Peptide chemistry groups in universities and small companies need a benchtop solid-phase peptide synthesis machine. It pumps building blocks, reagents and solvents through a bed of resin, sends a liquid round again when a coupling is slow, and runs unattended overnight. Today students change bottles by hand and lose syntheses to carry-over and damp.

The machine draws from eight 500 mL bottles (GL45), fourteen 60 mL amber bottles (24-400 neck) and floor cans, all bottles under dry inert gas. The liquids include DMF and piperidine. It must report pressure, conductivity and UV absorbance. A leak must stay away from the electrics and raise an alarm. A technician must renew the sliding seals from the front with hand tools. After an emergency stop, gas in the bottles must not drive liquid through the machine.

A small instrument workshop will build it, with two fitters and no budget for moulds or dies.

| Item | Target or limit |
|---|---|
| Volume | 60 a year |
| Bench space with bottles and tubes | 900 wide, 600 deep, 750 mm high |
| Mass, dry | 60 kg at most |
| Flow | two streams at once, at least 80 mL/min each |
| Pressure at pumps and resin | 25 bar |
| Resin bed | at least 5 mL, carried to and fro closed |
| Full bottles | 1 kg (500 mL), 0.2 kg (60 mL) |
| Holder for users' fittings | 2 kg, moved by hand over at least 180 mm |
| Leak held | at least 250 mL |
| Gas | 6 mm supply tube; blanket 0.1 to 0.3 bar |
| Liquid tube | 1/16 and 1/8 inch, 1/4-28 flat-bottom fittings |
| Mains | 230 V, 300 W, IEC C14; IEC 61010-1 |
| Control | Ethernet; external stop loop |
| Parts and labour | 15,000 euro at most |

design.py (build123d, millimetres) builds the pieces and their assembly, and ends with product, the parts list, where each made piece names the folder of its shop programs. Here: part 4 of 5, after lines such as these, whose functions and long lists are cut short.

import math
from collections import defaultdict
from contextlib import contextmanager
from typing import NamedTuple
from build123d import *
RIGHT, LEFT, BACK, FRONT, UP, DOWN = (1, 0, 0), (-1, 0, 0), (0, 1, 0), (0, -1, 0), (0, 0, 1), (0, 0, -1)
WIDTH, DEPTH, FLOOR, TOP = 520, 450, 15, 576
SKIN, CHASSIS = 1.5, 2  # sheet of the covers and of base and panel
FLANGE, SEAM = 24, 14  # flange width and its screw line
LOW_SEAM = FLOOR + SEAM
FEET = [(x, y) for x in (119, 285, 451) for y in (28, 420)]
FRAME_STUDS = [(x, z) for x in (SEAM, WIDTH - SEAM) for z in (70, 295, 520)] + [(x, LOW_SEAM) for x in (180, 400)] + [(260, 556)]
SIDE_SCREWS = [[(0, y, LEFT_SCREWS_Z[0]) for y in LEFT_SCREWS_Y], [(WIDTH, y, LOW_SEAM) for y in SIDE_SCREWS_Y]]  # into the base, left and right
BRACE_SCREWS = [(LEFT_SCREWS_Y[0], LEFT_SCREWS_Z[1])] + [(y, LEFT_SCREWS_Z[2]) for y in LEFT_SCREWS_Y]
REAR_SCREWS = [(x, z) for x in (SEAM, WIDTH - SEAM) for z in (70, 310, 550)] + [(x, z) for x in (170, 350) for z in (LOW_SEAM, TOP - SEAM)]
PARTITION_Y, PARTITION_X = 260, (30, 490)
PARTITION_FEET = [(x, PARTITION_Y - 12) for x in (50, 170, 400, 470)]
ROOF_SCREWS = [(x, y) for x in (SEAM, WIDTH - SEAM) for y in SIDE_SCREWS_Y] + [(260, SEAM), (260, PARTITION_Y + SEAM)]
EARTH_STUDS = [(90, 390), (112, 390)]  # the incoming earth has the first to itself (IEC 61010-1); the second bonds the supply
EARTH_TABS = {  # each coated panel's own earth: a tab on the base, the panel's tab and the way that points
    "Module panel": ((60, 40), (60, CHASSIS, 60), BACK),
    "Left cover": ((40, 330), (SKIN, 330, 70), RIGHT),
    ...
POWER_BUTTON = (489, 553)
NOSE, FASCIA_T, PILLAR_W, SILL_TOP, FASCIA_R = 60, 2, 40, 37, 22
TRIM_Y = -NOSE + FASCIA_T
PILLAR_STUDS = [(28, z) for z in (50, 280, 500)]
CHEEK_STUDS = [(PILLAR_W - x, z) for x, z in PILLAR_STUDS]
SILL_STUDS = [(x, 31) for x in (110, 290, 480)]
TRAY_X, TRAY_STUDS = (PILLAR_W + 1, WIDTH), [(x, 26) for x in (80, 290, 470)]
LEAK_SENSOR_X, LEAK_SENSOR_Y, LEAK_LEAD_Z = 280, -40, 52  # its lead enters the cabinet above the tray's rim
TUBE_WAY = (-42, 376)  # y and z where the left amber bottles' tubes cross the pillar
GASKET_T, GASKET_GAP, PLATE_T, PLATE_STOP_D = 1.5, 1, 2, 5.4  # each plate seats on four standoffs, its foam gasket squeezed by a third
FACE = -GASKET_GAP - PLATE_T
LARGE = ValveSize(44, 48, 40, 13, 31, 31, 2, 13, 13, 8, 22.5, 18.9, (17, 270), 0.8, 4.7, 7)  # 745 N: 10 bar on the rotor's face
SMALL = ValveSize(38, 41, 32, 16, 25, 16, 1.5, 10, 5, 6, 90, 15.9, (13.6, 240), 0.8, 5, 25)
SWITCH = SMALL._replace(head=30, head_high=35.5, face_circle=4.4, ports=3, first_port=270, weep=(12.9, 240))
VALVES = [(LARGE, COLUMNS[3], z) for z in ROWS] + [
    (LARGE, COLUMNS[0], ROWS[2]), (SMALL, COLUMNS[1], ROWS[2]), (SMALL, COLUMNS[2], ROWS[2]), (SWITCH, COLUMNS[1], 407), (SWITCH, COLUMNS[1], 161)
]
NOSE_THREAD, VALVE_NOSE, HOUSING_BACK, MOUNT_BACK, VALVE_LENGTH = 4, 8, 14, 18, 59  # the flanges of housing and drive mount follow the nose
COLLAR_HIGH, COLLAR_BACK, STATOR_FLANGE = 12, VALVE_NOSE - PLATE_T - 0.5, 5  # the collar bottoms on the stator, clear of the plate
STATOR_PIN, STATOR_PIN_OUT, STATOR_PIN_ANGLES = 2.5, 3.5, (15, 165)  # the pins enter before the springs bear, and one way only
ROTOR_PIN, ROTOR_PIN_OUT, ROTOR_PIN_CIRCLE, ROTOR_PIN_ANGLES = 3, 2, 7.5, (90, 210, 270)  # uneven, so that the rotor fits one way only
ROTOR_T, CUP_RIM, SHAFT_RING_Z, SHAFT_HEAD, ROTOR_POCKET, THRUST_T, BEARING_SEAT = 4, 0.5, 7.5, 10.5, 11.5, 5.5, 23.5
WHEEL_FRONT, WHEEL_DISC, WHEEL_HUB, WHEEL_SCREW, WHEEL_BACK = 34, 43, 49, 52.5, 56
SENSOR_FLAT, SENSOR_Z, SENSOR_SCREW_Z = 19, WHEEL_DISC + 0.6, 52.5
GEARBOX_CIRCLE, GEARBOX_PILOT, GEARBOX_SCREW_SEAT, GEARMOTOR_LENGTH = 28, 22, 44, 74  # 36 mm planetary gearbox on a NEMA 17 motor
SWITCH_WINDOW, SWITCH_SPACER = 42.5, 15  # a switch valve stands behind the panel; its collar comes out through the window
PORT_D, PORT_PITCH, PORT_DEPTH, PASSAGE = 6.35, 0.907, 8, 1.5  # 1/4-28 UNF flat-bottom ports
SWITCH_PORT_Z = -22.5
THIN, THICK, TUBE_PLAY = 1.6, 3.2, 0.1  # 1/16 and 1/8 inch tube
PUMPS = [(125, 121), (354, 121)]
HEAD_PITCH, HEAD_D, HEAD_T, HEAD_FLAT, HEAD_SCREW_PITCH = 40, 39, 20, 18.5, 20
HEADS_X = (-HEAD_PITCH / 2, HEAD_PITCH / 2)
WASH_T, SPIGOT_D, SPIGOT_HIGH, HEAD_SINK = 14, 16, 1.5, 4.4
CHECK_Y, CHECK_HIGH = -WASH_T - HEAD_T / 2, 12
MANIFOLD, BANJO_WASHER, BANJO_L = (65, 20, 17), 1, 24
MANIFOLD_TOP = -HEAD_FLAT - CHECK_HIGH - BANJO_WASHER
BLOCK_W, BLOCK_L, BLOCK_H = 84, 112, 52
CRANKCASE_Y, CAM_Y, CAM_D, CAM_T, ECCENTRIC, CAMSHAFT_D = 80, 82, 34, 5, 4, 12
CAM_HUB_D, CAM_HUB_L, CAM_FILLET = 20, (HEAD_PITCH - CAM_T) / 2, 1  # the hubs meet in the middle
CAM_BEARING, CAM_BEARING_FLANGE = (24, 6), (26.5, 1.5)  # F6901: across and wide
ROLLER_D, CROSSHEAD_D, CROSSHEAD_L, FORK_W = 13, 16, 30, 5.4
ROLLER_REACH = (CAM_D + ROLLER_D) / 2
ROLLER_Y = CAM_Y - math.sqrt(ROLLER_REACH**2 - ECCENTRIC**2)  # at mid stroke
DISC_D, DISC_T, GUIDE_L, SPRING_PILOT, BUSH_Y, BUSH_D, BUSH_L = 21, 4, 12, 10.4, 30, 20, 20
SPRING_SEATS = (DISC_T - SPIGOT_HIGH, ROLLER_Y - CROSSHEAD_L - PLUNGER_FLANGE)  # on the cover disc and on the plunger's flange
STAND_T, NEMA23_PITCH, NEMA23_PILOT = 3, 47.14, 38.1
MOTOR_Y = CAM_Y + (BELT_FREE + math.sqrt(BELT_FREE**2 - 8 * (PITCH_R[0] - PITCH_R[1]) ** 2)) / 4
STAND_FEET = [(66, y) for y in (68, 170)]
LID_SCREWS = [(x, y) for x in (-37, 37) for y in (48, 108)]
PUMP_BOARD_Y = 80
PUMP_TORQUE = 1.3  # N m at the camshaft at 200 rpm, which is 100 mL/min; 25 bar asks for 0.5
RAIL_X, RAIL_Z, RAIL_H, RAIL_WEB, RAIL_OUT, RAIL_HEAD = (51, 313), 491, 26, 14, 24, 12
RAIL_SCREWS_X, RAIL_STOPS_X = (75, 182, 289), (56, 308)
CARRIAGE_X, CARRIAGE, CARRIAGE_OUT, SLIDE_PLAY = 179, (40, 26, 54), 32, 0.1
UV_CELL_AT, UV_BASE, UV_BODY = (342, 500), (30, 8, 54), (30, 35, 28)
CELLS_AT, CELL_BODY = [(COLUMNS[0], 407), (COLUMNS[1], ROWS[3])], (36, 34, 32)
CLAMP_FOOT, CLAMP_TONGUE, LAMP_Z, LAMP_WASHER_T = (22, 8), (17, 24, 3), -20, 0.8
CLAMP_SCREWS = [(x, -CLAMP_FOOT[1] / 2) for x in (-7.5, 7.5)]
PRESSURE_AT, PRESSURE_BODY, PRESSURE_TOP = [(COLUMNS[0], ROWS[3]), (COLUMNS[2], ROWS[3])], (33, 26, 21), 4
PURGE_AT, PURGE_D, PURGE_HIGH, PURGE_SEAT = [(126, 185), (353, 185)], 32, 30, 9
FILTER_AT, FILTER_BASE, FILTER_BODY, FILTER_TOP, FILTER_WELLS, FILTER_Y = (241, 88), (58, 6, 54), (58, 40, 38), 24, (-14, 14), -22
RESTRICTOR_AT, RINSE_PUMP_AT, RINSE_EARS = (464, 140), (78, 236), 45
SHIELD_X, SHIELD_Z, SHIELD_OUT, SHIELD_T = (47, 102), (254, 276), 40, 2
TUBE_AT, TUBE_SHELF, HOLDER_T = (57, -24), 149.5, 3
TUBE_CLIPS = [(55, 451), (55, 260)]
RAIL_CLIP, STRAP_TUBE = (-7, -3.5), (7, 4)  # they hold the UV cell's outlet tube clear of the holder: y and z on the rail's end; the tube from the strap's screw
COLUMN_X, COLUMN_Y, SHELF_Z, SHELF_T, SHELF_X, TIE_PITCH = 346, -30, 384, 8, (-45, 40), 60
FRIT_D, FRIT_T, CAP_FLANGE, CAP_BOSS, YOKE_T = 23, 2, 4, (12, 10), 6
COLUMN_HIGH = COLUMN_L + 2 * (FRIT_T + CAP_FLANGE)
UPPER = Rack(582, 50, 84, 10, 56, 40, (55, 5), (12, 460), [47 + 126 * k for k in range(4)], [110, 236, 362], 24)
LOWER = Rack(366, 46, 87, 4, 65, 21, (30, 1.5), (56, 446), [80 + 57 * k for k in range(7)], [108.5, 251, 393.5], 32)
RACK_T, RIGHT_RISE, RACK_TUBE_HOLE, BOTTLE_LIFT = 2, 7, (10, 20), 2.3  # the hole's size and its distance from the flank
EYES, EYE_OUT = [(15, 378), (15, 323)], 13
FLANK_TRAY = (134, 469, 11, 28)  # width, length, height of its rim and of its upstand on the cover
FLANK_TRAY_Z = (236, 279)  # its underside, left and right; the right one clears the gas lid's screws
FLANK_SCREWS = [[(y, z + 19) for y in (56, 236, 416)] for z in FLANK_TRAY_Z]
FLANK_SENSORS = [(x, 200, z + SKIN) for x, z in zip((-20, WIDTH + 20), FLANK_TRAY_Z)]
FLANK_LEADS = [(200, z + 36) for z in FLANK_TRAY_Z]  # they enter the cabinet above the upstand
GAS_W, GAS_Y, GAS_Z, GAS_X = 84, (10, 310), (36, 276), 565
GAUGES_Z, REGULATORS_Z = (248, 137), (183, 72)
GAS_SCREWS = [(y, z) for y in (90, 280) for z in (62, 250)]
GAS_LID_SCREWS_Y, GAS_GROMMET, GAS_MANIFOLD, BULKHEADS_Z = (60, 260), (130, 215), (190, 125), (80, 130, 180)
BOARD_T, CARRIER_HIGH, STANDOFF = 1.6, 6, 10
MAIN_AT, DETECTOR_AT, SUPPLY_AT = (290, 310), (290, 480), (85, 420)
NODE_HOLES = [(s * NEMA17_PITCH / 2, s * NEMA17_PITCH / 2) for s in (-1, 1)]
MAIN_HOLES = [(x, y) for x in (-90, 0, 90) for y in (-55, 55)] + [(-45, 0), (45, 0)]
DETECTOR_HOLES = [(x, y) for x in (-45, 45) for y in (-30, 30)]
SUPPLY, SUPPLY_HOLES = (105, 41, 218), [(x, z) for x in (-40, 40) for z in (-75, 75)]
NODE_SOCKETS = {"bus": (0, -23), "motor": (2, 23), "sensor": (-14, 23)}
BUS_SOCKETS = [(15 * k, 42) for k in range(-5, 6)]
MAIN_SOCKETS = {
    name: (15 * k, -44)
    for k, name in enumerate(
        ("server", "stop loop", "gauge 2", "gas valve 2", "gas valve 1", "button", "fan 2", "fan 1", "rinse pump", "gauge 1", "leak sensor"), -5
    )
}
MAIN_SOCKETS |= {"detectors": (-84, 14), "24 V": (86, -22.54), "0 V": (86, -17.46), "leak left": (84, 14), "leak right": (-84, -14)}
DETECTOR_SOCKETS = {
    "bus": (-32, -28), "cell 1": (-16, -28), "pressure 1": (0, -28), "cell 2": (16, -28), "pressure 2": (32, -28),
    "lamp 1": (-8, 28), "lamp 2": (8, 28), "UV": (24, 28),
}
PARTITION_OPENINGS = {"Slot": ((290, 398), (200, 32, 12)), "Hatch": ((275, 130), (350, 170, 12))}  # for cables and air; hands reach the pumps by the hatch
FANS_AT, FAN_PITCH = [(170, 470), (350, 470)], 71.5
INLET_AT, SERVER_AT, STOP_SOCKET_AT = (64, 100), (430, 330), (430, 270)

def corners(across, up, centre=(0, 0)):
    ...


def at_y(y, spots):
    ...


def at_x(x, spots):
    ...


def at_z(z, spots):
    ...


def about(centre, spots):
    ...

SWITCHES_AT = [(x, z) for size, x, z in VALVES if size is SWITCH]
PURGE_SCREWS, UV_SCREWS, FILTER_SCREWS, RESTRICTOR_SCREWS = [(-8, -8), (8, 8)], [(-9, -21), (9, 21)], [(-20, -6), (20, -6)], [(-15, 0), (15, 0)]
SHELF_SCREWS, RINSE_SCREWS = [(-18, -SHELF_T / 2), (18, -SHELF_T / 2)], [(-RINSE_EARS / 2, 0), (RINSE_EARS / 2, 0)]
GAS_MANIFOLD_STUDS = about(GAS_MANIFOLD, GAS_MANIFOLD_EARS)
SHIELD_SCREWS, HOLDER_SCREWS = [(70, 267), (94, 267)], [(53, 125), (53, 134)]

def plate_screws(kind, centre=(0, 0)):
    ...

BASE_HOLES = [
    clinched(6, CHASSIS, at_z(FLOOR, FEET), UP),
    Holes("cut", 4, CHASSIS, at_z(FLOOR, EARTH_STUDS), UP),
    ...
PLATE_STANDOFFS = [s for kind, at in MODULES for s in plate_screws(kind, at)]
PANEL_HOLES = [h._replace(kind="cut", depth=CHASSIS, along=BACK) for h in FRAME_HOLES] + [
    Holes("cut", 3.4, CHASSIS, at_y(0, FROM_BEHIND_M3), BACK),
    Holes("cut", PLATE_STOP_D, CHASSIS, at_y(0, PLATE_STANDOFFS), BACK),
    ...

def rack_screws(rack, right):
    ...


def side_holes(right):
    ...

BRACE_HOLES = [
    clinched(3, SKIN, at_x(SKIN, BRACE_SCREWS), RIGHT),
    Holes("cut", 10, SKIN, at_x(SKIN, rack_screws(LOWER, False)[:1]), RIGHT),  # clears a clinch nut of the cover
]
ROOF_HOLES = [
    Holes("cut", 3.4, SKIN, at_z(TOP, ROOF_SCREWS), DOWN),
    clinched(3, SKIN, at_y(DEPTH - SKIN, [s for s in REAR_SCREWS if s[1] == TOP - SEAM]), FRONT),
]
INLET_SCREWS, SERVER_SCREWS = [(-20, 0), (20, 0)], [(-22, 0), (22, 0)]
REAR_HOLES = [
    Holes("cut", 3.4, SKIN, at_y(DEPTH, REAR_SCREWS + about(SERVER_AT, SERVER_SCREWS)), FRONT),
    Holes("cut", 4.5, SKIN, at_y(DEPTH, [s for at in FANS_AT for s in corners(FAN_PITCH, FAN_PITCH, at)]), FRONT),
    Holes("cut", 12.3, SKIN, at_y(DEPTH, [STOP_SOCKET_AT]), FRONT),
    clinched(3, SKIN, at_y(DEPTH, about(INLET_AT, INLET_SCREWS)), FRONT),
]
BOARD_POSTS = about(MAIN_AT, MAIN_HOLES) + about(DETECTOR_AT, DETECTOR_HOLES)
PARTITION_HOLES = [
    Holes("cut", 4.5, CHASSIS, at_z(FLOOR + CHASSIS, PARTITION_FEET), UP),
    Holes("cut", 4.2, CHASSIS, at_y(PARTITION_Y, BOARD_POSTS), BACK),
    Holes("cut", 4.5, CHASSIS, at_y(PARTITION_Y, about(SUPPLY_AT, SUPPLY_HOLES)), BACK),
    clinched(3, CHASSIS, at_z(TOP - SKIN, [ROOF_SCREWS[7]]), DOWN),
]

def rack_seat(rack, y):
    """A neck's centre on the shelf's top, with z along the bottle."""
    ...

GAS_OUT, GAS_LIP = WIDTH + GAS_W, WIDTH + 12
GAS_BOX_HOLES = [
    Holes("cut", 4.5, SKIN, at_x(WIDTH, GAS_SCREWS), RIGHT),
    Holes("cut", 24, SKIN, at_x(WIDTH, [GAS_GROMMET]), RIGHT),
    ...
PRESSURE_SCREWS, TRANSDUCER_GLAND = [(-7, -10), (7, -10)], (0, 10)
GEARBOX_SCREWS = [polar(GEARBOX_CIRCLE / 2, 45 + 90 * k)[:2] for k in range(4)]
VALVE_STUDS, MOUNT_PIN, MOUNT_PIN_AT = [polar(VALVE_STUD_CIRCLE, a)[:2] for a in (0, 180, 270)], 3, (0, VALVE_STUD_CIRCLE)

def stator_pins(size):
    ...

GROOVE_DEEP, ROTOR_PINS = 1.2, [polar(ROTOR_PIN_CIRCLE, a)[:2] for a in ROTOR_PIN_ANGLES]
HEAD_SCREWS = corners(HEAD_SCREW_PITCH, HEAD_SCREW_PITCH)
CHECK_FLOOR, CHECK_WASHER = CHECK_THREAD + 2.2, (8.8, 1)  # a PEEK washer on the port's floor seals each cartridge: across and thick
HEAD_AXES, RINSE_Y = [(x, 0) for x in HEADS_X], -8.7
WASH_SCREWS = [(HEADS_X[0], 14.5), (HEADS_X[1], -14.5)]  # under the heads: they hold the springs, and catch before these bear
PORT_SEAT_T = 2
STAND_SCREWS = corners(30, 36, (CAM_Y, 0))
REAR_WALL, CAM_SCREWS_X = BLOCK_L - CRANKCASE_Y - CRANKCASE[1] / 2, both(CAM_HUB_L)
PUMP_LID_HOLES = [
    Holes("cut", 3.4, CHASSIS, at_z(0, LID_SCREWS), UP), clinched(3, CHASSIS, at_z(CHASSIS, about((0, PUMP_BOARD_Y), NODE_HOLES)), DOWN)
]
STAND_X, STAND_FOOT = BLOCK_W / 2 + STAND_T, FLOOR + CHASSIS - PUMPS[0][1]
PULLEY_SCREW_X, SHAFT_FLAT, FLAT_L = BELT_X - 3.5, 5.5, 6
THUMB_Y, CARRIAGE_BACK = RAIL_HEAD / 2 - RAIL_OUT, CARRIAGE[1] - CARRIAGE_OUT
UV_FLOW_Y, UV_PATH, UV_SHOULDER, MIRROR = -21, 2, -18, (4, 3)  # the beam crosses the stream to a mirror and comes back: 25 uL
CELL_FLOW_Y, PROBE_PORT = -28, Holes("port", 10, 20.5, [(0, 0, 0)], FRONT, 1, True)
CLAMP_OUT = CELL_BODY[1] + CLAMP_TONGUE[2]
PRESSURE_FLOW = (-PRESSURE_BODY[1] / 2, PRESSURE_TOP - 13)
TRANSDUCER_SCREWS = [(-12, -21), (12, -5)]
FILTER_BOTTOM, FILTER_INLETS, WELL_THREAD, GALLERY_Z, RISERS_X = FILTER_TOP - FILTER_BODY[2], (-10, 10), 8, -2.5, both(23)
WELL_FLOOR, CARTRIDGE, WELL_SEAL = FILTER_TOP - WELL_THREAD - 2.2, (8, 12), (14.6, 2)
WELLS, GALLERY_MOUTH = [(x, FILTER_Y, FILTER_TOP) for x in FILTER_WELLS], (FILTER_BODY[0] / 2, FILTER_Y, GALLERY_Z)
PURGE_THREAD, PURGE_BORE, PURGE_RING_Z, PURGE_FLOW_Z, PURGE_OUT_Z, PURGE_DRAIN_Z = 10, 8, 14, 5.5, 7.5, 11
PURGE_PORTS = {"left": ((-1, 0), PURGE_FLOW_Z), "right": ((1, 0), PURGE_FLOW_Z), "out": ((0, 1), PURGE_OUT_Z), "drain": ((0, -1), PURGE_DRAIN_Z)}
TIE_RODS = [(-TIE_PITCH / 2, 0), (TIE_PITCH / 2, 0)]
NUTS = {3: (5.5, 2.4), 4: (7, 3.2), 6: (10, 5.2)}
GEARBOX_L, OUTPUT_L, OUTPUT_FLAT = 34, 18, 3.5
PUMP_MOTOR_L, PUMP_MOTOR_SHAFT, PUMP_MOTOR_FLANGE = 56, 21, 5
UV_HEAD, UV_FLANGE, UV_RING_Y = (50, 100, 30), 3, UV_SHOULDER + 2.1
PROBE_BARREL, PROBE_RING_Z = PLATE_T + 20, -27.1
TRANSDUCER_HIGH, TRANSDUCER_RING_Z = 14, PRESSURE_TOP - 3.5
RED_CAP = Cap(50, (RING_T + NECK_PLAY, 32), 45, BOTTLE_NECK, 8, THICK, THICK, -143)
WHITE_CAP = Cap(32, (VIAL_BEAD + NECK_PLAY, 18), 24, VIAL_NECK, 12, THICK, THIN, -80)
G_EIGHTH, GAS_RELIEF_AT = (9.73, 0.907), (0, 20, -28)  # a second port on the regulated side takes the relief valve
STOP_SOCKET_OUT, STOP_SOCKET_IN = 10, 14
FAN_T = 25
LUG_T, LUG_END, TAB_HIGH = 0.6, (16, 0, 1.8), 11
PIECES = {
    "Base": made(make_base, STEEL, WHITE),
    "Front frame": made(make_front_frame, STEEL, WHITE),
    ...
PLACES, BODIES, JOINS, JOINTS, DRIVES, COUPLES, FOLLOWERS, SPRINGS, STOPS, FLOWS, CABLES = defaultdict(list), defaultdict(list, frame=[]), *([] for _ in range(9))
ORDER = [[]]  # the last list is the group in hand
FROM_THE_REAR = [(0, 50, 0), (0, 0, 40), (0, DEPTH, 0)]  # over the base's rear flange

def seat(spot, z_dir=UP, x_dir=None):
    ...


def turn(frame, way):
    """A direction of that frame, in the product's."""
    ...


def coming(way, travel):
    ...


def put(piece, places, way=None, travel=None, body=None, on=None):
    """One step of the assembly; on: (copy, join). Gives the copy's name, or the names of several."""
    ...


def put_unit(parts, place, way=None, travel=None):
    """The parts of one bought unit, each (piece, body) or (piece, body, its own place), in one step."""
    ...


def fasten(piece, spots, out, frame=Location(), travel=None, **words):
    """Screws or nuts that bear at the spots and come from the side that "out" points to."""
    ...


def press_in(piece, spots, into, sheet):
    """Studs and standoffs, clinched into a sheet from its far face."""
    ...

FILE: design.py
def fit_sheet(piece, holes, place=Location()):
    """Begins a group with a sheet, its earth tabs and its clinch nuts."""
    sheet = put(piece, place)
    tabs = [
        ((*at, FLOOR + CHASSIS), UP) for at, _, _ in EARTH_TABS.values()
    ] if piece == "Base" else [tab[1:] for name, tab in EARTH_TABS.items() if name == piece]
    for spot, out in tabs:
        fasten("Earth tab", [spot], out, on=(sheet, "weld"))
    for h in holes:
        if h.kind in PIECES:
            fasten(h.kind, [Vector(spot) + Vector(h.along) * h.depth for spot in h.spots], h.along, place, on=(sheet, "press"))  # clinched
    return sheet


def stretch_on(piece, place, body=None):
    """A belt or an O-ring."""
    name = put(piece, place, body=body)
    ORDER[-1][-1]["in_place"] = "wound"  # it is a closed ring that is eased into place
    return name


@contextmanager
def group(name, way, travel=None):
    ORDER.append([])
    yield
    steps = ORDER.pop()
    ORDER[-1] += [{"group": name, "steps": steps}, {"put": ["@" + name], **coming(way, travel)}]


def joint(name, kind, at, axis, on="frame", **words):
    JOINTS.append({"name": name, "type": kind, "on": on, "moves": name, "at": list(at), "axis": list(axis), **words})


def on_panel(at, y=0):
    return Pos(at[0], y, at[1])


def out_of_panel(at, y=0):
    return seat((at[0], y, at[1]), FRONT, RIGHT)


def earth_lug(k):
    return Pos(*EARTH_STUDS[k], FLOOR + CHASSIS + NUTS[4][1]) * Rot(0, 0, 180 + 90 * k)


def fit_cabinet():
    with group("base", UP, 20):
        base = fit_sheet("Base", BASE_HOLES)
        press_in("Earth stud", at_z(FLOOR, EARTH_STUDS), UP, base)
        fasten("Nut M4", at_z(FLOOR + CHASSIS, EARTH_STUDS), UP)
        for layer, piece in enumerate(("Earth lug", "Lock washer", "Nut M4")):
            put(piece, [earth_lug(k) * Pos(0, 0, layer * LUG_T) for k in range(len(EARTH_STUDS))], UP, 12)
        put("Foot", [Pos(x, y, FLOOR) for x, y in FEET], DOWN, 12)
    with group("front", FRONT, 30):
        frame = put("Front frame", Location())
        fasten("Frame stud", at_y(0, FRAME_STUDS), BACK, on=(frame, "weld"))
        with group("module panel", BACK, 30):
            panel = fit_sheet("Module panel", PANEL_HOLES)
            press_in("Plate standoff", at_y(CHASSIS, PLATE_STANDOFFS), FRONT, panel)
            fasten("Switch stud", at_y(CHASSIS, [s for at in SWITCHES_AT for s in about(at, VALVE_STUDS)]), BACK, travel=32, on=(panel, "weld"))
            put("Tray grommet", seat((LEAK_SENSOR_X, CHASSIS, LEAK_LEAD_Z), FRONT), BACK, 10, on=(panel, "snap"))
    for right, name in enumerate(("Left cover", "Right cover")):
        outward = RIGHT if right else LEFT
        with group(name.lower(), [(0, 10, 0), (60 * outward[0], 0, 0)]):
            fit_sheet(name, side_holes(right))
        fasten("Cover screw", SIDE_SCREWS[right], outward)
    for x, z in FRAME_STUDS:
        under, aside = (CHASSIS, (0, 0, 40)) if z == LOW_SEAM else (SKIN, (40 if x == SEAM else -40, 0, 0)) if x in (SEAM, WIDTH - SEAM) else (0, (0, 0, -20))
        put("Nut M4", seat((x, CHASSIS + under, z), BACK), [(0, 14, 0), aside, (0, DEPTH, 0)])
    with group("trim", FRONT, 80):
        fascia = put("Fascia", Location())
        fasten("Fascia stud", at_y(TRIM_Y, PILLAR_STUDS + CHEEK_STUDS + SILL_STUDS), BACK, on=(fascia, "weld"))
        outer = put("Outer cheek", Location(), BACK, 70)
        fasten("Nut M4", at_y(TRIM_Y + SKIN, CHEEK_STUDS), BACK, travel=60)
        inner = put("Inner cheek", Location(), BACK, 70)
        for cheek, x, inward, outward in ((outer, 0, RIGHT, LEFT), (inner, PILLAR_W, LEFT, RIGHT)):
            put("Pillar grommet", seat((x, *TUBE_WAY), inward), outward, 10, on=(cheek, "snap"))
        fasten("Pillar spacer", at_y(TRIM_Y + SKIN, PILLAR_STUDS), BACK, travel=60)
        with group("drip tray", BACK, 30):
            tray = put("Drip tray", Location())
            for x, out in ((TRAY_X[0], LEFT), (TRAY_X[1] - SKIN, RIGHT)):
                put("Tray end", Pos(x, 0, 0), out, 10, on=(tray, "weld"))
            fasten("Tray stud", at_y(-SKIN, TRAY_STUDS), BACK, on=(tray, "weld"))
        fasten("Nut M4", at_y(TRIM_Y + SKIN, SILL_STUDS), BACK)
        put("Leak sensor", Pos(LEAK_SENSOR_X, LEAK_SENSOR_Y, FLOOR + SKIN), UP, 40, on=(tray, "glue"))
    fasten("Cap screw M4x10", at_y(CHASSIS, PILLAR_STUDS), BACK)
    put("Nut M4", [seat(spot, BACK) for spot in at_y(2 * CHASSIS, TRAY_STUDS)], FROM_THE_REAR)
    put("Power button", out_of_panel(POWER_BUTTON, -SKIN), FRONT, 40)
    fasten("Power button nut", at_y(CHASSIS, [POWER_BUTTON]), BACK, travel=35)
    with group("flank brace", [(40, 0, 0), (0, 0, 330)]):
        fit_sheet("Flank brace", BRACE_HOLES)
    fasten("Cover screw", at_x(0, BRACE_SCREWS), LEFT)


def fit_rail():
    here = on_panel((0, RAIL_Z))
    with group("rail", FRONT, 60):
        rail = put("Rail", here)
        carriage = put("Carriage", here * Pos(CARRIAGE_X, 0, 0), RIGHT, 160, "holder")
        screws = [
            put("Thumb screw", here * seat((CARRIAGE_X, THUMB_Y, side * (RAIL_H / 2 + 16)), (0, 0, side)), (0, 0, side), 20, "holder")
            for side in (1, -1)
        ]
        pins = put("Stop pin", [here * Pos(x, -8, RAIL_WEB / 2 - 6) for x in RAIL_STOPS_X], UP, 20, on=(rail, "press"))
        put("Tube clip", here * seat((RAIL_X[1], *RAIL_CLIP), RIGHT, FRONT), RIGHT, 10)
    fasten("Cap screw M4x10", [(x, CHASSIS, RAIL_Z) for x in RAIL_SCREWS_X], BACK)
    ends = [x - CARRIAGE_X - side * (CARRIAGE[0] / 2 + 1.5) for x, side in zip(RAIL_STOPS_X, (-1, 1))]
    joint("holder", "slide", (CARRIAGE_X, THUMB_Y, RAIL_Z), RIGHT, range=ends, holds_by=[screws[0], rail])
    STOPS.extend({"joint": "holder", "at": end, "between": [carriage, stop]} for end, stop in zip(ends, pins))


def fit_column():
    here = on_panel((COLUMN_X, SHELF_Z))
    axis, top = here * Pos(0, COLUMN_Y, 0), COLUMN_HIGH
    with group("column", FRONT, 70):
        put("Column shelf", here)
        put("Tie rod", [axis * Pos(x, y, 50) for x, y in TIE_RODS], UP, 20)
        fasten("Nut M6", at_z(-SHELF_T, TIE_RODS), DOWN, axis)
        put("Lock screw", axis * seat((-TIE_PITCH / 2 - 3 - 14, 0, -SHELF_T / 2), LEFT), LEFT, 16)
        with group("packed column", UP, 60):
            put("Column cap", axis * Rot(180, 0, 0))
            put("Column frit", axis * Pos(0, 0, CAP_FLANGE), UP, 20)
            put("Column tube", axis * Pos(0, 0, CAP_FLANGE + FRIT_T), UP, 20)
            put("Column frit", axis * Pos(0, 0, top - CAP_FLANGE - FRIT_T), UP, 20)
            put("Column cap", axis * Pos(0, 0, top), UP, 20)
        put("Column yoke", axis * Pos(0, 0, top), UP, 30)
        fasten("Nut M6", at_z(top + YOKE_T, TIE_RODS), UP, axis, 20)
    fasten("Cap screw M4x10", at_y(CHASSIS, SHELF_SCREWS), BACK, here)


def fit_panel_parts():
    here = on_panel(UV_CELL_AT)
    with group("UV cell", FRONT, 50):
        cell = put("UV cell", here)
        put("UV mirror", here * seat((0, UV_FLOW_Y - UV_PATH / 2, 0), FRONT), BACK, 30, on=(cell, "press"))
        for side in (-1, 1):
            fasten("White fitting", [(0, UV_FLOW_Y, side * UV_BODY[2] / 2)], (0, 0, side), here)
    with group("UV head", BACK, 40):
        put("UV head", here)
        stretch_on("O-ring 10", here * seat((0, UV_RING_Y, 0), BACK))
    fasten("Cap screw M3x12", at_y(CHASSIS + UV_FLANGE, UV_SCREWS), BACK, here)
    here = on_panel(FILTER_AT)
    with group("filters", FRONT, 70):
        block = put("Filter block", here)
        mixing, relieving = (here * Pos(x, FILTER_Y, WELL_FLOOR) for x in FILTER_WELLS)
        put("Static mixer", mixing, UP, 25, on=(block, "press"))
        put("Filter frit", mixing, UP, 15)
        put("Relief cartridge", relieving, UP, 25)
        fasten("Port plug", [GALLERY_MOUTH], RIGHT, here)
        put("Filter cap", [here * Pos(x, FILTER_Y, FILTER_TOP) for x in FILTER_WELLS], UP, 15)
        fasten("Short fitting", [(x, FILTER_Y, FILTER_BOTTOM) for x in FILTER_INLETS], DOWN, here)
    fasten("Cap screw M4x10", at_y(CHASSIS, FILTER_SCREWS), BACK, here)
    put("Restrictor", out_of_panel(RESTRICTOR_AT), FRONT, 70)
    fasten("Cap screw M4x10", at_y(CHASSIS, RESTRICTOR_SCREWS), BACK, on_panel(RESTRICTOR_AT))
    for letter, at in zip("AB", PURGE_AT):
        name = f"purge {letter}"
        body = put("Purge body", out_of_panel(at), FRONT, 70)
        fasten("Cap screw M3x8", at_y(CHASSIS, PURGE_SCREWS), BACK, on_panel(at))
        with group(name + " knob", FRONT, 60):
            knob = put("Purge knob", out_of_panel(at), body=name)
            stretch_on("O-ring 8", out_of_panel(at, -PURGE_RING_Z), name)
        joint(name, "screw", (at[0], 0, at[1]), FRONT, pitch=1, range=[0, 10 * 360], comes_out=True)
        STOPS.append({"joint": name, "at": 0, "between": [knob, body]})
        inlet, drain = (
            list((out_of_panel(at) * Pos(x * (PURGE_D / 2 - 2), y * (PURGE_D / 2 - 2), z)).position)
            for (x, y), z in (PURGE_PORTS["left"], PURGE_PORTS["drain"])
        )
        FLOWS.append({"of": "solvent", "bar": SMALL.bar, "in": inlet, "out": drain, "open": {name: 360}, "shut": {name: 0}, "bore": 0.8})
    parts = put_unit([("Rinse pump", None), ("Rinse rotor", "rinse pump")], out_of_panel(RINSE_PUMP_AT), FRONT, 110)
    fasten("Rinse pump screw", at_y(-2.5, RINSE_SCREWS), FRONT, on_panel(RINSE_PUMP_AT))
    joint("rinse pump", "hinge", (RINSE_PUMP_AT[0], 0, RINSE_PUMP_AT[1]), BACK)
    DRIVES.append({"joint": "rinse pump", "by": parts, "rated": 0.05, "peak": 0.1, "speed": 600})
    put("Pump shield", Location(), FRONT, 70)
    fasten("Button screw M3x8", at_y(-SHIELD_T, SHIELD_SCREWS), FRONT)
    put("Tube clip", [out_of_panel(at, y) for at, y in zip(TUBE_CLIPS, (0, -SHIELD_T))], FRONT, 70)


def fit_rinse_tube():
    put("Tube holder", Location(), FRONT, 70)
    fasten("Button screw M3x8", at_y(-HOLDER_T, HOLDER_SCREWS), FRONT)
    put("Rinse tube", Pos(*TUBE_AT, TUBE_SHELF), [(0, 0, -16), (0, -80, 0)])
    put("Rinse tube cap", Pos(*TUBE_AT, TUBE_SHELF), [(0, 0, 14), (0, -80, 0)])


def fit_gasket(kind, at):
    put(f"{kind.capitalize()} gasket", on_panel(at), FRONT, 90)


def fit_detectors():
    for k, at in enumerate(CELLS_AT, 1):
        here, cell = on_panel(at), on_panel(at, FACE) * Pos(0, 0, CELL_BODY[2] / 2)
        fit_gasket("large", at)
        with group(f"conductivity {k}", FRONT, 90):
            put("Cell plate", here)
            put("Conductivity cell", cell, FRONT, 30)
            with group(f"probe {k}", BACK, 35):
                probe = cell * seat((0, PLATE_T, 0), BACK)
                put("Conductivity probe", probe)
                stretch_on("O-ring 6", probe * Pos(0, 0, PROBE_RING_Z))
            for side in (-1, 1):
                fasten("Black fitting", [(side * CELL_BODY[0] / 2, CELL_FLOW_Y, 0)], (side, 0, 0), cell)
            put("Cell clamp", on_panel(at, FACE), FRONT, 30)
            fasten("Cap screw M3x45", at_y(FACE - CLAMP_OUT, CLAMP_SCREWS), FRONT, here)
            fasten("Nut M3", at_y(-GASKET_GAP, CLAMP_SCREWS), BACK, here)
            fasten("Lamp washer", [(0, FACE, LAMP_Z)], FRONT, here)
            fasten("Status lamp", [(0, FACE - LAMP_WASHER_T, LAMP_Z)], FRONT, here, 18)
            fasten("Status lamp nut", [(0, -GASKET_GAP, LAMP_Z)], BACK, here, 18)
        screws = plate_screws("large")
        if k == 1:  # the last screw also holds the strap of the UV cell's outlet tube
            last = screws.pop()
            put("Tube strap", out_of_panel(about(at, [last])[0], FACE), FRONT, 70)
            fasten("Button screw M3x8", at_y(FACE - 1, [last]), FRONT, here)
        fasten("Plate screw", at_y(FACE, screws), FRONT, here)
    for k, at in enumerate(PRESSURE_AT, 1):
        here, block = on_panel(at), on_panel(at, FACE)
        fit_gasket("small", at)
        with group(f"pressure {k}", FRONT, 90):
            put("Pressure block", block)
            with group(f"transducer {k}", UP, 20):
                put("Pressure transducer", block)
                stretch_on("O-ring 8", block * Pos(0, PRESSURE_FLOW[0], TRANSDUCER_RING_Z))
            fasten("Cap screw M3x20", at_z(PRESSURE_TOP + TRANSDUCER_HIGH, TRANSDUCER_SCREWS), UP, block)
            put("Pressure plate", here, BACK, 20)
            fasten("Cap screw M3x8", at_y(-GASKET_GAP, PRESSURE_SCREWS), BACK, here)
        fasten("Plate screw", at_y(FACE, plate_screws("small")), FRONT, here)


def fit_node_board(frame):
    """frame: the carrier's underside. Gives the board's own frame."""
    out, board = turn(frame, UP), frame * Pos(0, 0, CARRIER_HIGH)
    put("Board carrier", frame, out, 20)
    put("Node board", board, out, 20)
    fasten("Cap screw M3x12", at_z(BOARD_T, NODE_HOLES), UP, board)
    return board


def fit_pump(letter, at):
    here, shaft, motor = on_panel(at), f"pump {letter}", f"pump {letter} motor"
    along_x = lambda y, x=0, side=1: here * seat((x, y, 0), (side, 0, 0), (0, side, 0))  # z along the camshaft, y up
    with group(shaft + " drive", FROM_THE_REAR):
        block = put("Pump block", here)
        put("Bush", [here * seat((x, BUSH_Y, 0), BACK) for x in HEADS_X], FRONT, 60, on=(block, "press"))
        bearings = [
            put_unit(
                [("Cam bearing inner ring", shaft), ("Cam bearing outer ring", None)],
                along_x(CAM_Y, side * (BLOCK_W / 2 - CAM_BEARING[1]), side),
                (side, 0, 0),
                15,
            )
            for side in (-1, 1)
        ]
        for side in (-1, 1):
            put("Cam sleeve", along_x(CAM_Y, side * (CAM_HUB_L + CAM_T), side), [(-10 * side, 0, 0), (0, 0, 60)], body=shaft)
        cams = [
            put("Cam", here * seat((x + side * CAM_T / 2, CAM_Y, 0), (-side, 0, 0), (0, 0, -side)), UP, 60, shaft)
            for x, side in zip(HEADS_X, (-1, 1))
        ]
        camshaft = put("Camshaft", along_x(CAM_Y), LEFT, 115, shaft)
        JOINS.extend(join for inner, outer in bearings for join in ([inner, camshaft, "glue"], [outer, block, "press"]))  # retaining compound in the inner rings
        fasten("Set screw", [(x, CAM_Y + SHAFT_FLAT + 5, 0) for x in CAM_SCREWS_X], BACK, here, 30, body=shaft)
        put("Pump stand", here, RIGHT, 30)
        fasten("Cap screw M4x10", at_x(STAND_X, STAND_SCREWS), RIGHT, here)
        parts = put_unit([("Pump motor", None), ("Pump motor rotor", motor)], along_x(MOTOR_Y, BLOCK_W / 2), LEFT, 40)
        bolts = corners(NEMA23_PITCH, NEMA23_PITCH, (MOTOR_Y, 0))
        fasten("Cap screw M4x12", at_x(BLOCK_W / 2 - PUMP_MOTOR_FLANGE, bolts), LEFT, here, 70)
        fasten("Nut M4", at_x(STAND_X, bolts), RIGHT, here)
        wheels = []
        for piece, y, flat, body in (("Cam pulley", CAM_Y, SHAFT_FLAT, shaft), ("Motor pulley", MOTOR_Y, 6.35 / 2 - 0.5, motor)):
            wheels.append(put(piece, along_x(y), RIGHT, 30, body))
            fasten("Set screw", [(PULLEY_SCREW_X, y, flat + 5)], UP, here, 30, body=body)
        belt = stretch_on("Belt", along_x(CAM_Y))
        joint(shaft, "hinge", (at[0], CAM_Y, at[1]), RIGHT)
        joint(motor, "hinge", (at[0], MOTOR_Y, at[1]), RIGHT)
        COUPLES.append({"follows": motor, "drive": shaft, "between": wheels[::-1], "belt": belt})  # 3 to 1 by the teeth
        DRIVES.append({"joint": shaft, "by": parts, "rated": PUMP_TORQUE, "peak": 1.8, "speed": 1200})
        for k, (x, cam) in enumerate(zip(HEADS_X, cams), 1):
            slide, roller, centre = f"plunger {letter}{k}", f"roller {letter}{k}", (at[0] + x, ROLLER_Y, at[1])
            with group(slide, FRONT, 80):
                crosshead = put("Crosshead", seat(centre, BACK, RIGHT), body=slide)
                inner, outer = put_unit([("Roller inner ring", slide), ("Roller outer ring", roller)], along_x(ROLLER_Y, x - 2.5), BACK, 25)
                roller_pin = put("Roller pin", along_x(ROLLER_Y, x - 7), RIGHT, 20, slide, (crosshead, "press"))
                JOINS.append([inner, roller_pin, "press"])
            put("Plunger", here * seat((x, ROLLER_Y - CROSSHEAD_L, 0), FRONT), FRONT, 60, slide)
            spring = put("Plunger spring", here * seat((x, SPRING_SEATS[0], 0), BACK), FRONT, 60)
            put("Cover disc", here * seat((x, -SPIGOT_HIGH, 0), BACK), FRONT, 40)
            joint(slide, "slide", centre, BACK, range=[round(CAM_Y - ROLLER_REACH + side * ECCENTRIC - ROLLER_Y, 2) for side in (-1, 1)])
            joint(roller, "hinge", centre, RIGHT, on=slide)
            FOLLOWERS.append({"joint": slide, "between": [outer, cam], "toward": 1})
            fixed, moving = ([centre[0], y, at[1]] for y in SPRING_SEATS)
            SPRINGS.append({"copy": spring, "from": ["frame", fixed], "to": [slide, moving]})
        with group(shaft + " wash block", FRONT, 40):
            wash = put("Wash block", here)
            for side in (-1, 1):
                fasten("Port seat", [(side * (HEAD_PITCH - PORT_DEPTH - PORT_SEAT_T), RINSE_Y, 0)], (side, 0, 0), here, on=(wash, "press"))
            put("Plunger seal", [here * seat((x, -SPIGOT_HIGH, 0), FRONT) for x in HEADS_X], BACK, 10)
        fasten("Cap screw M4x25", at_y(HEAD_SINK - WASH_T, WASH_SCREWS), FRONT, here, 32)
        fasten("Index sensor", [(HEADS_X[0], BLOCK_L, 0)], BACK, here)
        fasten("Index sensor nut", [(HEADS_X[0], BLOCK_L, 0)], BACK, here, 80)
        with group(shaft + " lid", UP, 20):
            fit_sheet("Pump lid", PUMP_LID_HOLES, here * Pos(0, 0, BLOCK_H / 2))
        fasten("Cap screw M3x8", at_z(BLOCK_H / 2 + CHASSIS, LID_SCREWS), UP, here)
        board = fit_node_board(here * Pos(0, PUMP_BOARD_Y, BLOCK_H / 2 + CHASSIS))
    fasten("Button screw M4x8", at_z(STAND_FOOT + STAND_T, STAND_FEET), UP, here)
    fit_gasket("pump", at)
    put("Pump plate", here, FRONT, 90)
    fasten("Plate screw", at_y(FACE, plate_screws("pump")), FRONT, here)
    for k, x in enumerate(HEADS_X, 1):
        head = here * seat((x, -WASH_T, 0), FRONT, RIGHT)
        with group(f"{shaft} head {k}", FRONT, 80):
            put("Pump head", head)
            put("Plunger seal", head * Pos(0, 0, -SPIGOT_HIGH), BACK, 10)
            for piece, side in (("Outlet check valve", 1), ("Inlet check valve", -1)):
                fasten("Check valve washer", [(x, CHECK_Y, side * (HEAD_FLAT - CHECK_FLOOR))], (0, 0, side), here)
                fasten(piece, [(x, CHECK_Y, side * HEAD_FLAT)], (0, 0, side), here)
        fasten("Head screw", at_z(HEAD_T - HEAD_SINK, HEAD_SCREWS), UP, head, 70)
    bolt_axes = [(x, CHECK_Y) for x in HEADS_X]
    put("Inlet manifold", here * Pos(0, CHECK_Y, MANIFOLD_TOP), FRONT, 70)
    for z in (MANIFOLD_TOP, MANIFOLD_TOP - MANIFOLD[2] - BANJO_WASHER):
        put("Banjo washer", [here * Pos(spot) for spot in at_z(z, bolt_axes)], FRONT, 50)
    fasten("Banjo bolt", at_z(z, bolt_axes), DOWN, here, BANJO_L + 1)
    return board


def fit_valve_body(name, kind, size, here):
    """Housing and drive go onto three studs from behind. Gives the motor's two parts."""
    rotor = here * Rot(0, 0, size.first_port)
    with group(name + " housing", BACK, 35):
        housing = put(f"{kind} housing", here)
        for n in range(2):
            _, outer = put_unit([("Valve bearing inner ring", name), ("Valve bearing outer ring", None)], here * Pos(0, 0, BEARING_SEAT + 5 * n), BACK, 20)
            JOINS.append([outer, housing, "press"])
        put("Stator pin", [here * Pos(spot) for spot in at_z(-STATOR_PIN_OUT, stator_pins(size))], FRONT, 10, on=(housing, "press"))
        put("Mount pin", here * Pos(*MOUNT_PIN_AT, HOUSING_BACK - 5), BACK, 30, on=(housing, "press"))
    with group(name + " drive", BACK, 35):
        put("Drive mount", here)
        with group(name + " motor", BACK, 35):
            parts = put_unit([("Valve motor", None), ("Valve motor output", name, Rot(0, 0, size.first_port))], here * Pos(0, 0, VALVE_LENGTH))
            put("Index wheel", rotor, FRONT, 20, name)
            fasten("Set screw", [(0, OUTPUT_FLAT + 5, WHEEL_SCREW)], BACK, rotor, body=name)
        fasten("Cap screw M3x20", at_z(GEARBOX_SCREW_SEAT, GEARBOX_SCREWS), DOWN, here, 55)
        put("Home sensor", here, UP, 20)
        fasten("Cap screw M3x8", [(0, SENSOR_FLAT + 3, SENSOR_SCREW_Z)], BACK, here)
    for spot in VALVE_STUDS:
        put("Nut M4", here * Pos(*spot, MOUNT_BACK), [(0, 10, 0), turn(here, (*spot, 0))])
    return parts


def fit_valve_seal(name, kind, size, here):
    """All that wears goes in from the front."""
    rotor, own = here * Rot(0, 0, size.first_port), "Switch" if size is SWITCH else kind
    put(f"{kind} disc springs", here, FRONT, 40)
    put_unit([("Thrust washer", name), ("Thrust race", None)], here * Pos(0, 0, SHAFT_HEAD), FRONT, 35)
    with group(name + " shaft", FRONT, 55):
        shaft = put(f"{kind} shaft", rotor, body=name)  # it slides in its bearings, so that the springs reach the rotor
        put("Rotor pin", [rotor * Pos(spot) for spot in at_z(ROTOR_T - ROTOR_PIN_OUT, ROTOR_PINS)], FRONT, 10, name, (shaft, "press"))
        stretch_on(f"O-ring {size.pocket}", rotor * Pos(0, 0, SHAFT_RING_Z), name)
    put(f"{kind} rotor", rotor, FRONT, 20, name)
    put(f"{own} stator", here, FRONT, 20)
    put(f"{own} collar", here * Pos(0, 0, COLLAR_BACK) * Rot(180, 0, 0), FRONT, 45)


def fit_valve(k, size, at):
    name, kind, studs = f"valve {k}", "Large" if size is LARGE else "Small", about(at, VALVE_STUDS)
    face = (CHASSIS + SWITCH_SPACER if size is SWITCH else -GASKET_GAP) - VALVE_NOSE
    here = seat((at[0], face, at[1]), BACK, LEFT)  # y up

    def build():
        parts = fit_valve_body(name, kind, size, here)
        fit_valve_seal(name, kind, size, here)
        return parts, fit_node_board(here * Pos(0, 0, VALVE_LENGTH + GEARMOTOR_LENGTH))

    if size is SWITCH:
        fasten("Switch spacer", at_y(CHASSIS, studs), BACK, travel=32)
        parts, board = build()
        fit_gasket("small", at)
        put("Switch plate", on_panel(at), FRONT, 70)
    else:
        fit_gasket("large", at)
        with group(name, FRONT, 220):
            plate = put(f"{kind} valve plate", on_panel(at))
            fasten("Valve stud", at_y(-GASKET_GAP, studs), BACK, on=(plate, "weld"))
            parts, board = build()
    fasten("Plate screw", at_y(FACE, plate_screws("small" if size is SWITCH else "large")), FRONT, on_panel(at))
    joint(name, "hinge", (at[0], face, at[1]), BACK, **({"range": [-90, 90]} if size is SWITCH else {}))
    DRIVES.append({"joint": name, "by": parts, "rated": 2, "peak": 3, "speed": 180})
    mouths = (0, 0, 2 - size.head_high), (size.head / 2 - 2, 0, SWITCH_PORT_Z) if size is SWITCH else (size.port_circle, 0, 2 - size.head_high)
    pitch, angle = 360 / size.ports, 90 * (k in (3, 4))  # the first two ports of V3 and V4 are plugged
    centre, first = (list((here * Rot(0, 0, size.first_port + angle) * Pos(mouth)).position) for mouth in mouths)
    FLOWS.append({"of": "solvent", "bar": size.bar, "in": first, "out": centre, "open": {name: angle}, "shut": {name: angle + pitch / 2}, "bore": 1})
    return here, board


def board_frame(at):
    """The boards face the rear cover."""
    return seat((at[0], PARTITION_Y + STANDOFF, at[1]), BACK, LEFT)

def fit_partition():
    with group("partition", UP, 600):
        wall = fit_sheet("Partition", PARTITION_HOLES)
        press_in("Standoff", at_y(PARTITION_Y, BOARD_POSTS), BACK, wall)
        for name, ((x, z), _) in PARTITION_OPENINGS.items():
            put(f"{name} edging", seat((x, PARTITION_Y, z), BACK, LEFT), FRONT, 10, on=(wall, "snap"))
        put("Supply", on_panel(SUPPLY_AT, PARTITION_Y + CHASSIS), BACK, 20)
        fasten("Button screw M4x6", at_y(PARTITION_Y, about(SUPPLY_AT, SUPPLY_HOLES)), FRONT)
        for piece, at, holes in (("Main board", MAIN_AT, MAIN_HOLES), ("Detector board", DETECTOR_AT, DETECTOR_HOLES)):
            put(piece, board_frame(at), BACK, 20)
            fasten("Button screw M3x8", at_z(BOARD_T, holes), UP, board_frame(at))
    fasten("Button screw M4x8", at_z(FLOOR + 2 * CHASSIS, PARTITION_FEET), UP)


def fit_gas_box():
    front = lambda z: seat((GAS_X, GAS_Y[0], z), FRONT, RIGHT)
    put("Gas box grommet", seat((WIDTH - SKIN, *GAS_GROMMET), RIGHT), RIGHT, 10, on=("Right cover-1", "snap"))
    with group("gas box", RIGHT, 30):
        box = fit_sheet("Gas box", GAS_BOX_HOLES)
        press_in("Manifold stud", at_x(WIDTH, GAS_MANIFOLD_STUDS), RIGHT, box)
        for z in GAUGES_Z:
            frame, _ = put_unit([("Gauge frame", None), ("Gauge", None)], front(z), FRONT, 45)
            JOINS.append([frame, box, "snap"])
        for k, z in enumerate(REGULATORS_Z, 1):
            name = f"regulator {k}"
            with group(name, BACK, 40):
                parts = put_unit([("Regulator", None), ("Regulator knob", name)], front(z))
                fasten("Gas relief valve", [GAS_RELIEF_AT], BACK, front(z))
            put("Regulator nut", front(z), FRONT, 35)
            joint(name, "hinge", (GAS_X, GAS_Y[0], z), FRONT, holds_by=parts)  # the knob runs some six turns on a screw inside
        put("Gas manifold", Pos(WIDTH + SKIN, *GAS_MANIFOLD), RIGHT, 100)
        fasten("Nut M3", at_x(WIDTH + SKIN + 4, GAS_MANIFOLD_STUDS), RIGHT)
        for piece, z in zip((f"Gas outlet {THIN}", "Bulkhead", f"Gas outlet {THICK}"), BULKHEADS_Z):
            put(piece, seat((GAS_X, GAS_Y[1], z), BACK, RIGHT), BACK, 25)
        fasten("Bulkhead nut", [(GAS_X, GAS_Y[1] - SKIN, z) for z in BULKHEADS_Z], FRONT, travel=25)
    fasten("Button screw M4x6", at_x(WIDTH + SKIN, GAS_SCREWS), RIGHT)
    put("Gas lid", Location(), RIGHT, 100)
    for z, out in zip(GAS_Z, (DOWN, UP)):
        fasten("Cover screw", [(GAS_LIP, y, z) for y in GAS_LID_SCREWS_Y], out)


def fit_covers():
    inward = lambda at: seat((at[0], DEPTH - SKIN, at[1]), FRONT, RIGHT)
    with group("roof", UP, 40):
        fit_sheet("Roof", ROOF_HOLES)
    fasten("Cover screw", at_z(TOP, ROOF_SCREWS), UP)
    with group("rear cover", BACK, 90):
        fit_sheet("Rear cover", REAR_HOLES)
        for k, at in enumerate(FANS_AT, 1):
            put_unit([("Fan", None), ("Impeller", f"fan {k}")], inward(at), FRONT, 20)
            fasten("Button screw M4x30", at_y(DEPTH, corners(FAN_PITCH, FAN_PITCH, at)), BACK)
            fasten("Nut M4", at_y(DEPTH - SKIN - FAN_T, corners(FAN_PITCH, FAN_PITCH, at)), FRONT)
            joint(f"fan {k}", "hinge", (at[0], DEPTH - SKIN - FAN_T / 2, at[1]), BACK)
        put("Mains inlet", seat((INLET_AT[0], DEPTH, INLET_AT[1]), BACK, LEFT), BACK, 65)
        fasten("Button screw M3x8", at_y(DEPTH + 2.5, about(INLET_AT, INLET_SCREWS)), BACK)
        put("Serial server", inward(SERVER_AT), FRONT, 20)
        fasten("Button screw M3x8", at_y(DEPTH, about(SERVER_AT, SERVER_SCREWS)), BACK)
        fasten("Stop socket", at_y(DEPTH, [STOP_SOCKET_AT]), BACK, travel=20)
        fasten("Stop socket nut", at_y(DEPTH - SKIN, [STOP_SOCKET_AT]), FRONT, travel=20)
        fasten("Stop plug", at_y(DEPTH + STOP_SOCKET_OUT, [STOP_SOCKET_AT]), BACK)
    fasten("Cover screw", at_y(DEPTH, REAR_SCREWS), BACK)


def rack_frame(rack, right):
    return Pos(WIDTH * right, sum(rack.y) / 2, rack.z + RIGHT_RISE * right) * Rot(0, 0, 180 * right)


def bottle_seats(rack, right):
    """From front to back."""
    return sorted((rack_frame(rack, right) * rack_seat(rack, y) for y in rack.bottles), key=lambda place: place.position.Y)


def fit_racks():
    for right, outward in enumerate((LEFT, RIGHT)):
        here = Pos(WIDTH * right, sum(UPPER.y) / 2, FLANK_TRAY_Z[right]) * Rot(0, 0, 180 * right)
        cover, inward = ("Right cover-1", LEFT) if right else ("Left cover-1", RIGHT)
        put("Flank grommet", seat((WIDTH * right, *FLANK_LEADS[right]), inward), outward, 10, on=(cover, "snap"))
        with group(f"flank tray {right + 1}", outward, 150):
            tray = put("Flank tray", here)
            for y, way in ((-FLANK_TRAY[1] / 2, FRONT), (FLANK_TRAY[1] / 2 - SKIN, BACK)):
                put("Flank tray end", here * Pos(0, y, 0), turn(here, way), 10, on=(tray, "weld"))
            put("Leak sensor", Pos(*FLANK_SENSORS[right]), UP, 20, on=(tray, "glue"))
        fasten("Button screw M4x8", at_x(WIDTH * right + SKIN * outward[0], FLANK_SCREWS[right]), outward)
        for rack, piece, size in ((UPPER, "Upper rack", RED_CAP), (LOWER, "Lower rack", WHITE_CAP)):
            shelf = put(piece, rack_frame(rack, right), outward, 20)
            fasten("Button screw M4x8", at_x(WIDTH * right + RACK_T * outward[0], rack_screws(rack, right)), outward)
            seats = bottle_seats(rack, right)
            axis = turn(seats[0], UP)
            bottle, collar, cap = ("Clear bottle", "Neck ring", "Red cap") if rack is UPPER else ("Amber bottle", "Neck washer", "White cap")
            for k, place in enumerate(seats, 1):
                with group(f"{bottle.lower()} {k + right * len(seats)}", [[BOTTLE_LIFT * v for v in axis], [120 * v for v in turn(place, LEFT)]]):
                    glass = put(bottle, place)
                    JOINS.append([put(collar, place, turn(place, LEFT), 60, on=(glass, "snap")), shelf, "rests"])
                    lid = put(cap, place, axis, size.lip + 5)
                    if k == 1:  # a plug ends the gas line
                        put(f"Cap plug {size.gas}", place * Pos(size.hole(2 - right, size.z[1])), axis, 8, on=(lid, "press"))
    put("Tube eye", [seat((WIDTH, y, z), RIGHT, UP) for y, z in EYES], RIGHT, 10)


def copies(piece):
    shape = PIECES[piece][0]()
    return [place * shape for place in PLACES[piece]]


def lay_out():
    fit_cabinet()
    fit_rail()
    fit_column()
    fit_panel_parts()
    pump_boards = [fit_pump(letter, at) for letter, at in zip("AB", PUMPS)]
    fit_rinse_tube()
    fit_detectors()
    valves = [fit_valve(k, size, (x, z)) for k, (size, x, z) in enumerate(VALVES, 1)]
    fit_partition()
    fit_gas_box()
    fit_covers()
    fit_racks()
    lay_cables(valves, pump_boards)
    plumb([here for here, _ in valves])


# ================================================================ cables and tubes; plugs, ties and service loops are left undrawn
BEND = 3.5  # radius, in diameters
SHEATH, LEAD, EARTH, GAS_TUBE, CLEAR = "#8a8a8a rubber", "black rubber", "#7fb030 rubber", "#4aa3e0 plastic", "clear"
# Each cable and tube crosses in a plane of its own: its y, and whether it runs "across" or "up" first, or "straight".
LANES = {
    "valve 1": (235, "across"), "valve 2": (175, "straight"), "valve 3": (230, "across"), "valve 4": (165, "across"),
    "pump B": (245, "across"), "valve 7": (220, "across"), "valve 8": (180, "straight"), "valve 6": (215, "straight"),
    "valve 9": (230, "straight"), "valve 5": (170, "up"), "pump A": (190, "across"), "detectors": (300, "up"),
    "cell 1": (165, "up"), "lamp 1": (220, "up"), "pressure 1": (215, "across"), "cell 2": (175, "across"),
    "lamp 2": (225, "up"), "pressure 2": (210, "across"), "UV": (245, "across"), "button": (175, "across"),
    "rinse pump": (235, "across"), "leak sensor": (185, "across"), "gauge 1": (170, "up"), "gas valve 1": (210, "across"),
    "gauge 2": (170, "across"), "gas valve 2": (175, "across"), "server": (345, "across"), "stop loop": (370, "straight"),
    "fan 1": (370, "across"), "fan 2": (320, "up"), "leak left": (200, "across"), "leak right": (200, "across"),
    "V1": (-54, "straight"), "V3": (-52, "up"), "V5": (-48, "up"), "V2": (-48, "across"),
    "purge A out": (-28, "straight"), "purge B out": (-28, "straight"), "pressure A right": (-34, "up"), "pressure B left": (-34, "up"),
    "mixer out": (-38, "straight"), "V9 down": (-13.5, "across"), "cell 2 right": (-44, "straight"), "V6 1": (-42, "straight"),
    "column out": (-54, "straight"), "V6 2": (-38, "across"), "V7": (-56, "across"),
    "cell 1 left": (-44, "straight"), "V8 right": (-34, "up"), "V8 down": (-50, "across"), "restrictor out": (-46, "straight"),
    "rinse 1": (-12, "straight"), "barb 2": (-24, "straight"), "wash A right": (-8.7, "across"), "rinse 2": (-40, "across"),
    "V3 4": (-42, "straight"), "V3 5": (-46, "straight"), "V4 3": (-42, "across"), "V4 4": (-42, "across"),
    "V7 4": (-38, "across"), "purge A drain": (-36, "up"), "relief out": (-46, "up"), "V9 right": (-26, "up"),
    "purge B drain": (-38, "up"), "V8 left": (-42.5, "up"),
}


def cable(d, finish, *way, frame=Location()):
    """Straight runs from corner to corner, with a bend at each."""
    points = [(frame * Pos(*corner)).position for corner in way]
    points = [p for p, before in zip(points, [None, *points]) if before is None or (p - before).length > 0.01]
    runs = [(b - a).normalized() for a, b in zip(points, points[1:])]
    through = [(points[0], runs[0])]
    for corner, before, after in zip(points[1:], runs, runs[1:]):
        lead = BEND * d * math.tan(math.radians(before.get_angle(after)) / 2)
        through += [(corner - before * lead, before), (corner + after * lead, after)] * (lead > 0.01)
    through.append((points[-1], runs[-1]))
    CABLES.append({"d": d, "finish": finish, "through": [["frame", [round(v, 2) for v in p], [round(v, 4) for v in run]] for p, run in through]})


def harness(name, d, finish, start, end, lane=None):
    """start, end: the corners from each end up to where it heads along y for its lane."""
    (y, first), (x0, _, z0), (x1, _, z1) = lane or LANES[name], start[-1], end[-1]
    knee = {"across": [(x1, y, z0)], "up": [(x0, y, z1)], "straight": []}[first]
    cable(d, finish, *start, (x0, y, z0), *knee, (x1, y, z1), *end[::-1])


def jog(d, finish, start, end, straight=20):
    """Between two ports that face each other along y."""
    step = math.copysign(straight, end[1] - start[1])
    cable(d, finish, start, (start[0], start[1] + step, start[2]), (end[0], end[1] - step, end[2]), end)


def spot_in(frame, spot):
    return tuple((frame * Pos(spot)).position)


def socket(board, spot, above=0):
    return spot_in(board, (*spot, BOARD_T + above))


def main_socket(name):
    return socket(board_frame(MAIN_AT), MAIN_SOCKETS[name])


def turned_back(plug, z, behind=48):
    """From a socket behind the partition, round to the front through an opening at the height z."""
    x, _, high = plug
    return [plug, (x, PARTITION_Y + behind, high), (x, PARTITION_Y + behind, z)]


def by_hatch(name):
    (_, middle), (_, high, _) = PARTITION_OPENINGS["Hatch"]
    return turned_back(main_socket(name), middle + high / 2 - 35)


SLOT_Z = PARTITION_OPENINGS["Slot"][0][1]


def wire_drives(valves, pump_boards):
    starts = {}
    for k, (here, board) in enumerate(valves, 1):
        top = VALVE_LENGTH + GEARMOTOR_LENGTH + CARRIER_HIGH + BOARD_T
        (x, y), z = NODE_SOCKETS["motor"], VALVE_LENGTH + GEARMOTOR_LENGTH - 10
        cable(3, LEAD, (x, 25, z), (x, 46, z), (x, 46, top + 20), (x, y, top + 20), (x, y, top), frame=here)
        x, y = NODE_SOCKETS["sensor"]
        cable(
            2.4, LEAD, (0, SENSOR_FLAT + 7, SENSOR_Z), (0, 41, SENSOR_Z), (x, 41, 100), (x, 41, top + 18), (x, y, top + 18), (x, y, top), frame=here
        )
        starts[f"valve {k}"] = [socket(board, NODE_SOCKETS["bus"])]
    for letter, at, board in zip("AB", PUMPS, pump_boards):
        top, over, (x, y) = BLOCK_H / 2 + CHASSIS + CARRIER_HIGH + BOARD_T, 56, NODE_SOCKETS["motor"]
        cable(3, LEAD, (-4, MOTOR_Y, 33), (-4, MOTOR_Y, over), (x, PUMP_BOARD_Y + y, over), (x, PUMP_BOARD_Y + y, top), frame=on_panel(at))
        x, y = NODE_SOCKETS["sensor"]
        cable(
            3, LEAD, (HEADS_X[0], BLOCK_L + 22, 0), (HEADS_X[0], 148, 0), (HEADS_X[0], 148, over), (x, PUMP_BOARD_Y + y, over),
            (x, PUMP_BOARD_Y + y, top), frame=on_panel(at),
        )
        starts[f"pump {letter}"] = [socket(board, NODE_SOCKETS["bus"], above) for above in (0, 32)]
    for name, spot in zip(sorted(starts, key=lambda name: (-starts[name][0][0], -starts[name][0][2])), BUS_SOCKETS):
        harness(name, 4.4, SHEATH, starts[name], turned_back(socket(board_frame(MAIN_AT), spot), SLOT_Z - 10))


def wire_sensors():
    detectors = lambda name: socket(board_frame(DETECTOR_AT), DETECTOR_SOCKETS[name])
    by_slot = lambda name: turned_back(detectors(name), SLOT_Z + 9, 56) if DETECTOR_SOCKETS[name][1] > 0 else turned_back(detectors(name), SLOT_Z)
    harness("detectors", 4.4, SHEATH, [main_socket("detectors")], [detectors("bus")])
    for k, ((x, z), (px, pz)) in enumerate(zip(CELLS_AT, PRESSURE_AT), 1):
        harness(f"cell {k}", 3, LEAD, [(x, FACE + PLATE_T + 18, z + CELL_BODY[2] / 2)], by_slot(f"cell {k}"))
        harness(f"lamp {k}", 2.4, LEAD, [(x, FACE - LAMP_WASHER_T + 14, z + LAMP_Z)], by_slot(f"lamp {k}"))
        harness(f"pressure {k}", 3, LEAD, [(px, FACE + 14, pz + TRANSDUCER_GLAND[1])], by_slot(f"pressure {k}"))
    harness("UV", 3, LEAD, [(UV_CELL_AT[0], UV_HEAD[1], UV_CELL_AT[1])], by_slot("UV"))
    harness("button", 3, LEAD, [(POWER_BUTTON[0], 32 - SKIN, POWER_BUTTON[1])], by_hatch("button"))
    harness("rinse pump", 3, LEAD, [(RINSE_PUMP_AT[0], 42, RINSE_PUMP_AT[1] + 8)], by_hatch("rinse pump"))
    tray = [(LEAK_SENSOR_X, y, z) for y, z in ((LEAK_SENSOR_Y + 8, 21), (-12, 21), (-12, LEAK_LEAD_Z))]
    harness("leak sensor", 2.4, LEAD, tray, by_hatch("leak sensor"))
    for name, (x, y, z), (_, high) in zip(("leak left", "leak right"), FLANK_SENSORS, FLANK_LEADS):
        harness(name, 2.4, LEAD, [(x, y, z + 8), (x, y, high)], by_hatch(name))
    for k, (gauge, valve) in enumerate(zip(GAUGES_Z, (4, -20))):
        x, y, z = GAS_X - 10, GAS_GROMMET[0] - 3, GAS_GROMMET[1] + 3 - 6 * k
        inside = [(x, y - 28, gauge + 10), (x, y - 28, z), (x, y, z)] if abs(gauge + 10 - z) > 20 else [(x, y, z)]
        harness(f"gauge {k + 1}", 3, LEAD, [(x, GAS_Y[0] + 25, gauge + 10), *inside, (WIDTH - 26, y, z)], by_hatch(f"gauge {k + 1}"))
        x, y, z0, z = GAS_X - 16 + 11 * k, GAS_GROMMET[0] + 3, GAS_MANIFOLD[1] + valve, GAS_GROMMET[1] - 3 + 6 * k
        harness(
            f"gas valve {k + 1}", 3, LEAD, [(x, GAS_MANIFOLD[0] - 14, z0), (x, y, z0), (x, y, z), (WIDTH - 18, y, z)], by_hatch(f"gas valve {k + 1}")
        )
